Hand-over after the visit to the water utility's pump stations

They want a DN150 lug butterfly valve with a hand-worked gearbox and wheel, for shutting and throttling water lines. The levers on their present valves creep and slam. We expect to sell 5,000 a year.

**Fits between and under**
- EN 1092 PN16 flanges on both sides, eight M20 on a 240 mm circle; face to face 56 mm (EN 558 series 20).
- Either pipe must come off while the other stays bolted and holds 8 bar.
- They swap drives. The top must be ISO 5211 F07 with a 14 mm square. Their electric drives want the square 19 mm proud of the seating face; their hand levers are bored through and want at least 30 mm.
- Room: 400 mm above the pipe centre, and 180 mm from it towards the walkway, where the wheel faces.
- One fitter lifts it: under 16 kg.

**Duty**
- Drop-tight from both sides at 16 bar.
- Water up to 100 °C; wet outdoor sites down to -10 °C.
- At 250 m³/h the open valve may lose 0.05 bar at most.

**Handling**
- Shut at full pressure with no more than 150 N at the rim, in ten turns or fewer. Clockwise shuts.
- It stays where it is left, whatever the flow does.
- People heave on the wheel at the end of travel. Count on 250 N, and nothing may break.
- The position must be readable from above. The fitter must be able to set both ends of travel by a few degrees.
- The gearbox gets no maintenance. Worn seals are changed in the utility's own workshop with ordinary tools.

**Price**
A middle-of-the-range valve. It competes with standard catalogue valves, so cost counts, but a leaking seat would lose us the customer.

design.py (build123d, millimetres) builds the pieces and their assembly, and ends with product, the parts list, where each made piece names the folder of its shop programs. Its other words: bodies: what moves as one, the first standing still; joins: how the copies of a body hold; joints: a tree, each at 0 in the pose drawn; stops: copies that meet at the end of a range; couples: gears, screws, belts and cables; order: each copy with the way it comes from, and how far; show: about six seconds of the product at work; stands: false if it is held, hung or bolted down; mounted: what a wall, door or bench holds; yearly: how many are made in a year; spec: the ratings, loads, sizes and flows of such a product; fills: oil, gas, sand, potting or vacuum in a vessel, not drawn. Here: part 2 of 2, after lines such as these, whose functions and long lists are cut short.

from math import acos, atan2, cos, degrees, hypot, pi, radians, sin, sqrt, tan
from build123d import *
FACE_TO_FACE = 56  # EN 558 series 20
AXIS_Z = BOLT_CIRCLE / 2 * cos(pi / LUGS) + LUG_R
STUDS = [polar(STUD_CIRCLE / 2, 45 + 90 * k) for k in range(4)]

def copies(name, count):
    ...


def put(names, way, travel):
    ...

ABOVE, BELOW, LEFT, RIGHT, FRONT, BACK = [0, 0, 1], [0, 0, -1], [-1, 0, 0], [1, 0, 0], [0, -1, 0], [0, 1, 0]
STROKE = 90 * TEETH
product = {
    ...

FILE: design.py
    "order": [
        {"group": "handwheel", "steps": [{"put": ["Wheel hub-1"]}, put(["Handwheel-1"], LEFT, 40)]},
        {"group": "stem", "steps": [{"put": ["Stem-1"]}, put(["Stem O-ring-1"], ABOVE, 75), put(["Stem O-ring-2"], ABOVE, 65), put(["Retainer-1"], FRONT, 40)]},
        {"group": "gears", "steps": [
            {"put": ["Quadrant-1"]},
            put(["Hub O-ring-1"], BELOW, 15),
            put(["Hub O-ring-2", "Indicator O-ring-1"], ABOVE, 15),
            put(["Worm-1"], BACK, 20),
            put(["Thrust bearing-1"], LEFT, 20),  # thick washers toward the worm, on a slave pin that the shaft pushes out
            put(["Thrust bearing-2"], RIGHT, 20),
        ]},
        {"group": "gearbox", "steps": [
            {"put": ["Housing-1"]},
            put(["Shaft bush-1"], LEFT, 25),
            put(["Shaft bush-2"], RIGHT, 25),
            put(["@gears"], ABOVE, 50),  # greased and in mesh
            put(["Shaft-1"], LEFT, 90),
            put(["Worm pin-1"], ABOVE, 30),
            put(["Shaft seal-1"], LEFT, 115),
            put(["End plug-1"], RIGHT, 20),
            put(copies("Dowel", 2), ABOVE, 20),
            put(["Gasket-1"], ABOVE, 20),
            put(["Cover-1"], ABOVE, 20),  # once the housing is packed with grease
            put(copies("Cover screw", 4), ABOVE, 30),
            put(copies("Stop screw", 2), FRONT, 35),
            put(copies("Sealing washer", 2), FRONT, 20),
            put(copies("Lock nut", 2), FRONT, 20),  # the stops are set and locked once the gearbox is on the valve
            put(["@handwheel"], LEFT, 45),
            put(["Wheel pin-1"], ABOVE, 30),  # with the hub on an anvil
            put(copies("Stud", 4), BELOW, 20),  # F07 has four
        ]},
        {"put": ["Body-1"]},
        put(["Foot bush-1"], ABOVE, 330),  # each bush is pressed down to its shoulder
        put(["Neck bush-1"], ABOVE, 135),
        put(["Top bush-1"], ABOVE, 50),
        put(["Liner-1"], FRONT, 70),  # it is folded to pass the bore
        put(["Disc-1"], FRONT, 60),  # it goes in greased and edge first, and is then turned shut
        put(["@stem"], ABOVE, 330),
        put(copies("Retainer screw", 2), ABOVE, 60),
        put(["Name plate-1"], FRONT, 30),
        put(copies("Drive rivet", 4), FRONT, 30),
        put(["Earth washer-1"], LEFT, 20),
        put(["Earth screw-1"], LEFT, 20),
        put(["Spacer-1"], ABOVE, 50),
        put(["@gearbox"], ABOVE, 70),
        *[{"put": [f"{part}-{k + 1}"], "path": [[0, 0, -15], [2 * x, 2 * y, 0]]} for part in ("Washer", "Nut") for k, (x, y) in enumerate(STUDS)],
        put(copies("Stop cap", 2), FRONT, 25),
        put(["Indicator-1"], ABOVE, 20),
    ],
    "show": [{"move": {"handwheel": STROKE}, "seconds": 3.5}, {"move": {"handwheel": 0}, "seconds": 3.5}],
    "stands": False,
    "mounted": ["Body-1"],
    "spec": {
        "size": [290, 198, 485],
        "grams": 14300,
        # The body takes a PN16 flange on each side, on its raised face and tapped lugs, and is no flange itself
        # The stem stands F07's 19 above the spacer; a lever, or a drive that is bored through, also seats on the body itself
        "mates": [["Body-1", "PN16 flange 150", [0, -FACE_TO_FACE / 2, AXIS_Z], FRONT], ["Body-1", "PCD 240"], ["Body-1", "wafer valve 150"], ["Body-1", "M20"],
                  ["Body-1", "F07 valve top"], ["Spacer-1", "F07 valve top"], ["Housing-1", "F07 actuator"]],
        "work": [{"drive": "handwheel", "by": "hand", "out": "valve", "travel": 90, "newtons": 155000}],  # N mm: 1.3 times the valve's torque
        "loads": [{"joint": "valve", "newton_metres": 119}, {"in": "Body-1", "bar": 16}, {"on": "Disc-1", "newtons": 28000, "way": [0, 1, 0]}],
        "flows": [{"of": "water", "bar": 16, "in": [40, -25, AXIS_Z], "out": [40, 25, AXIS_Z], "open": {"handwheel": STROKE}, "shut": {"handwheel": 0},
                   "bore": 55}],  # each of the two passages beside the open disc in the 150 bore
    },
}
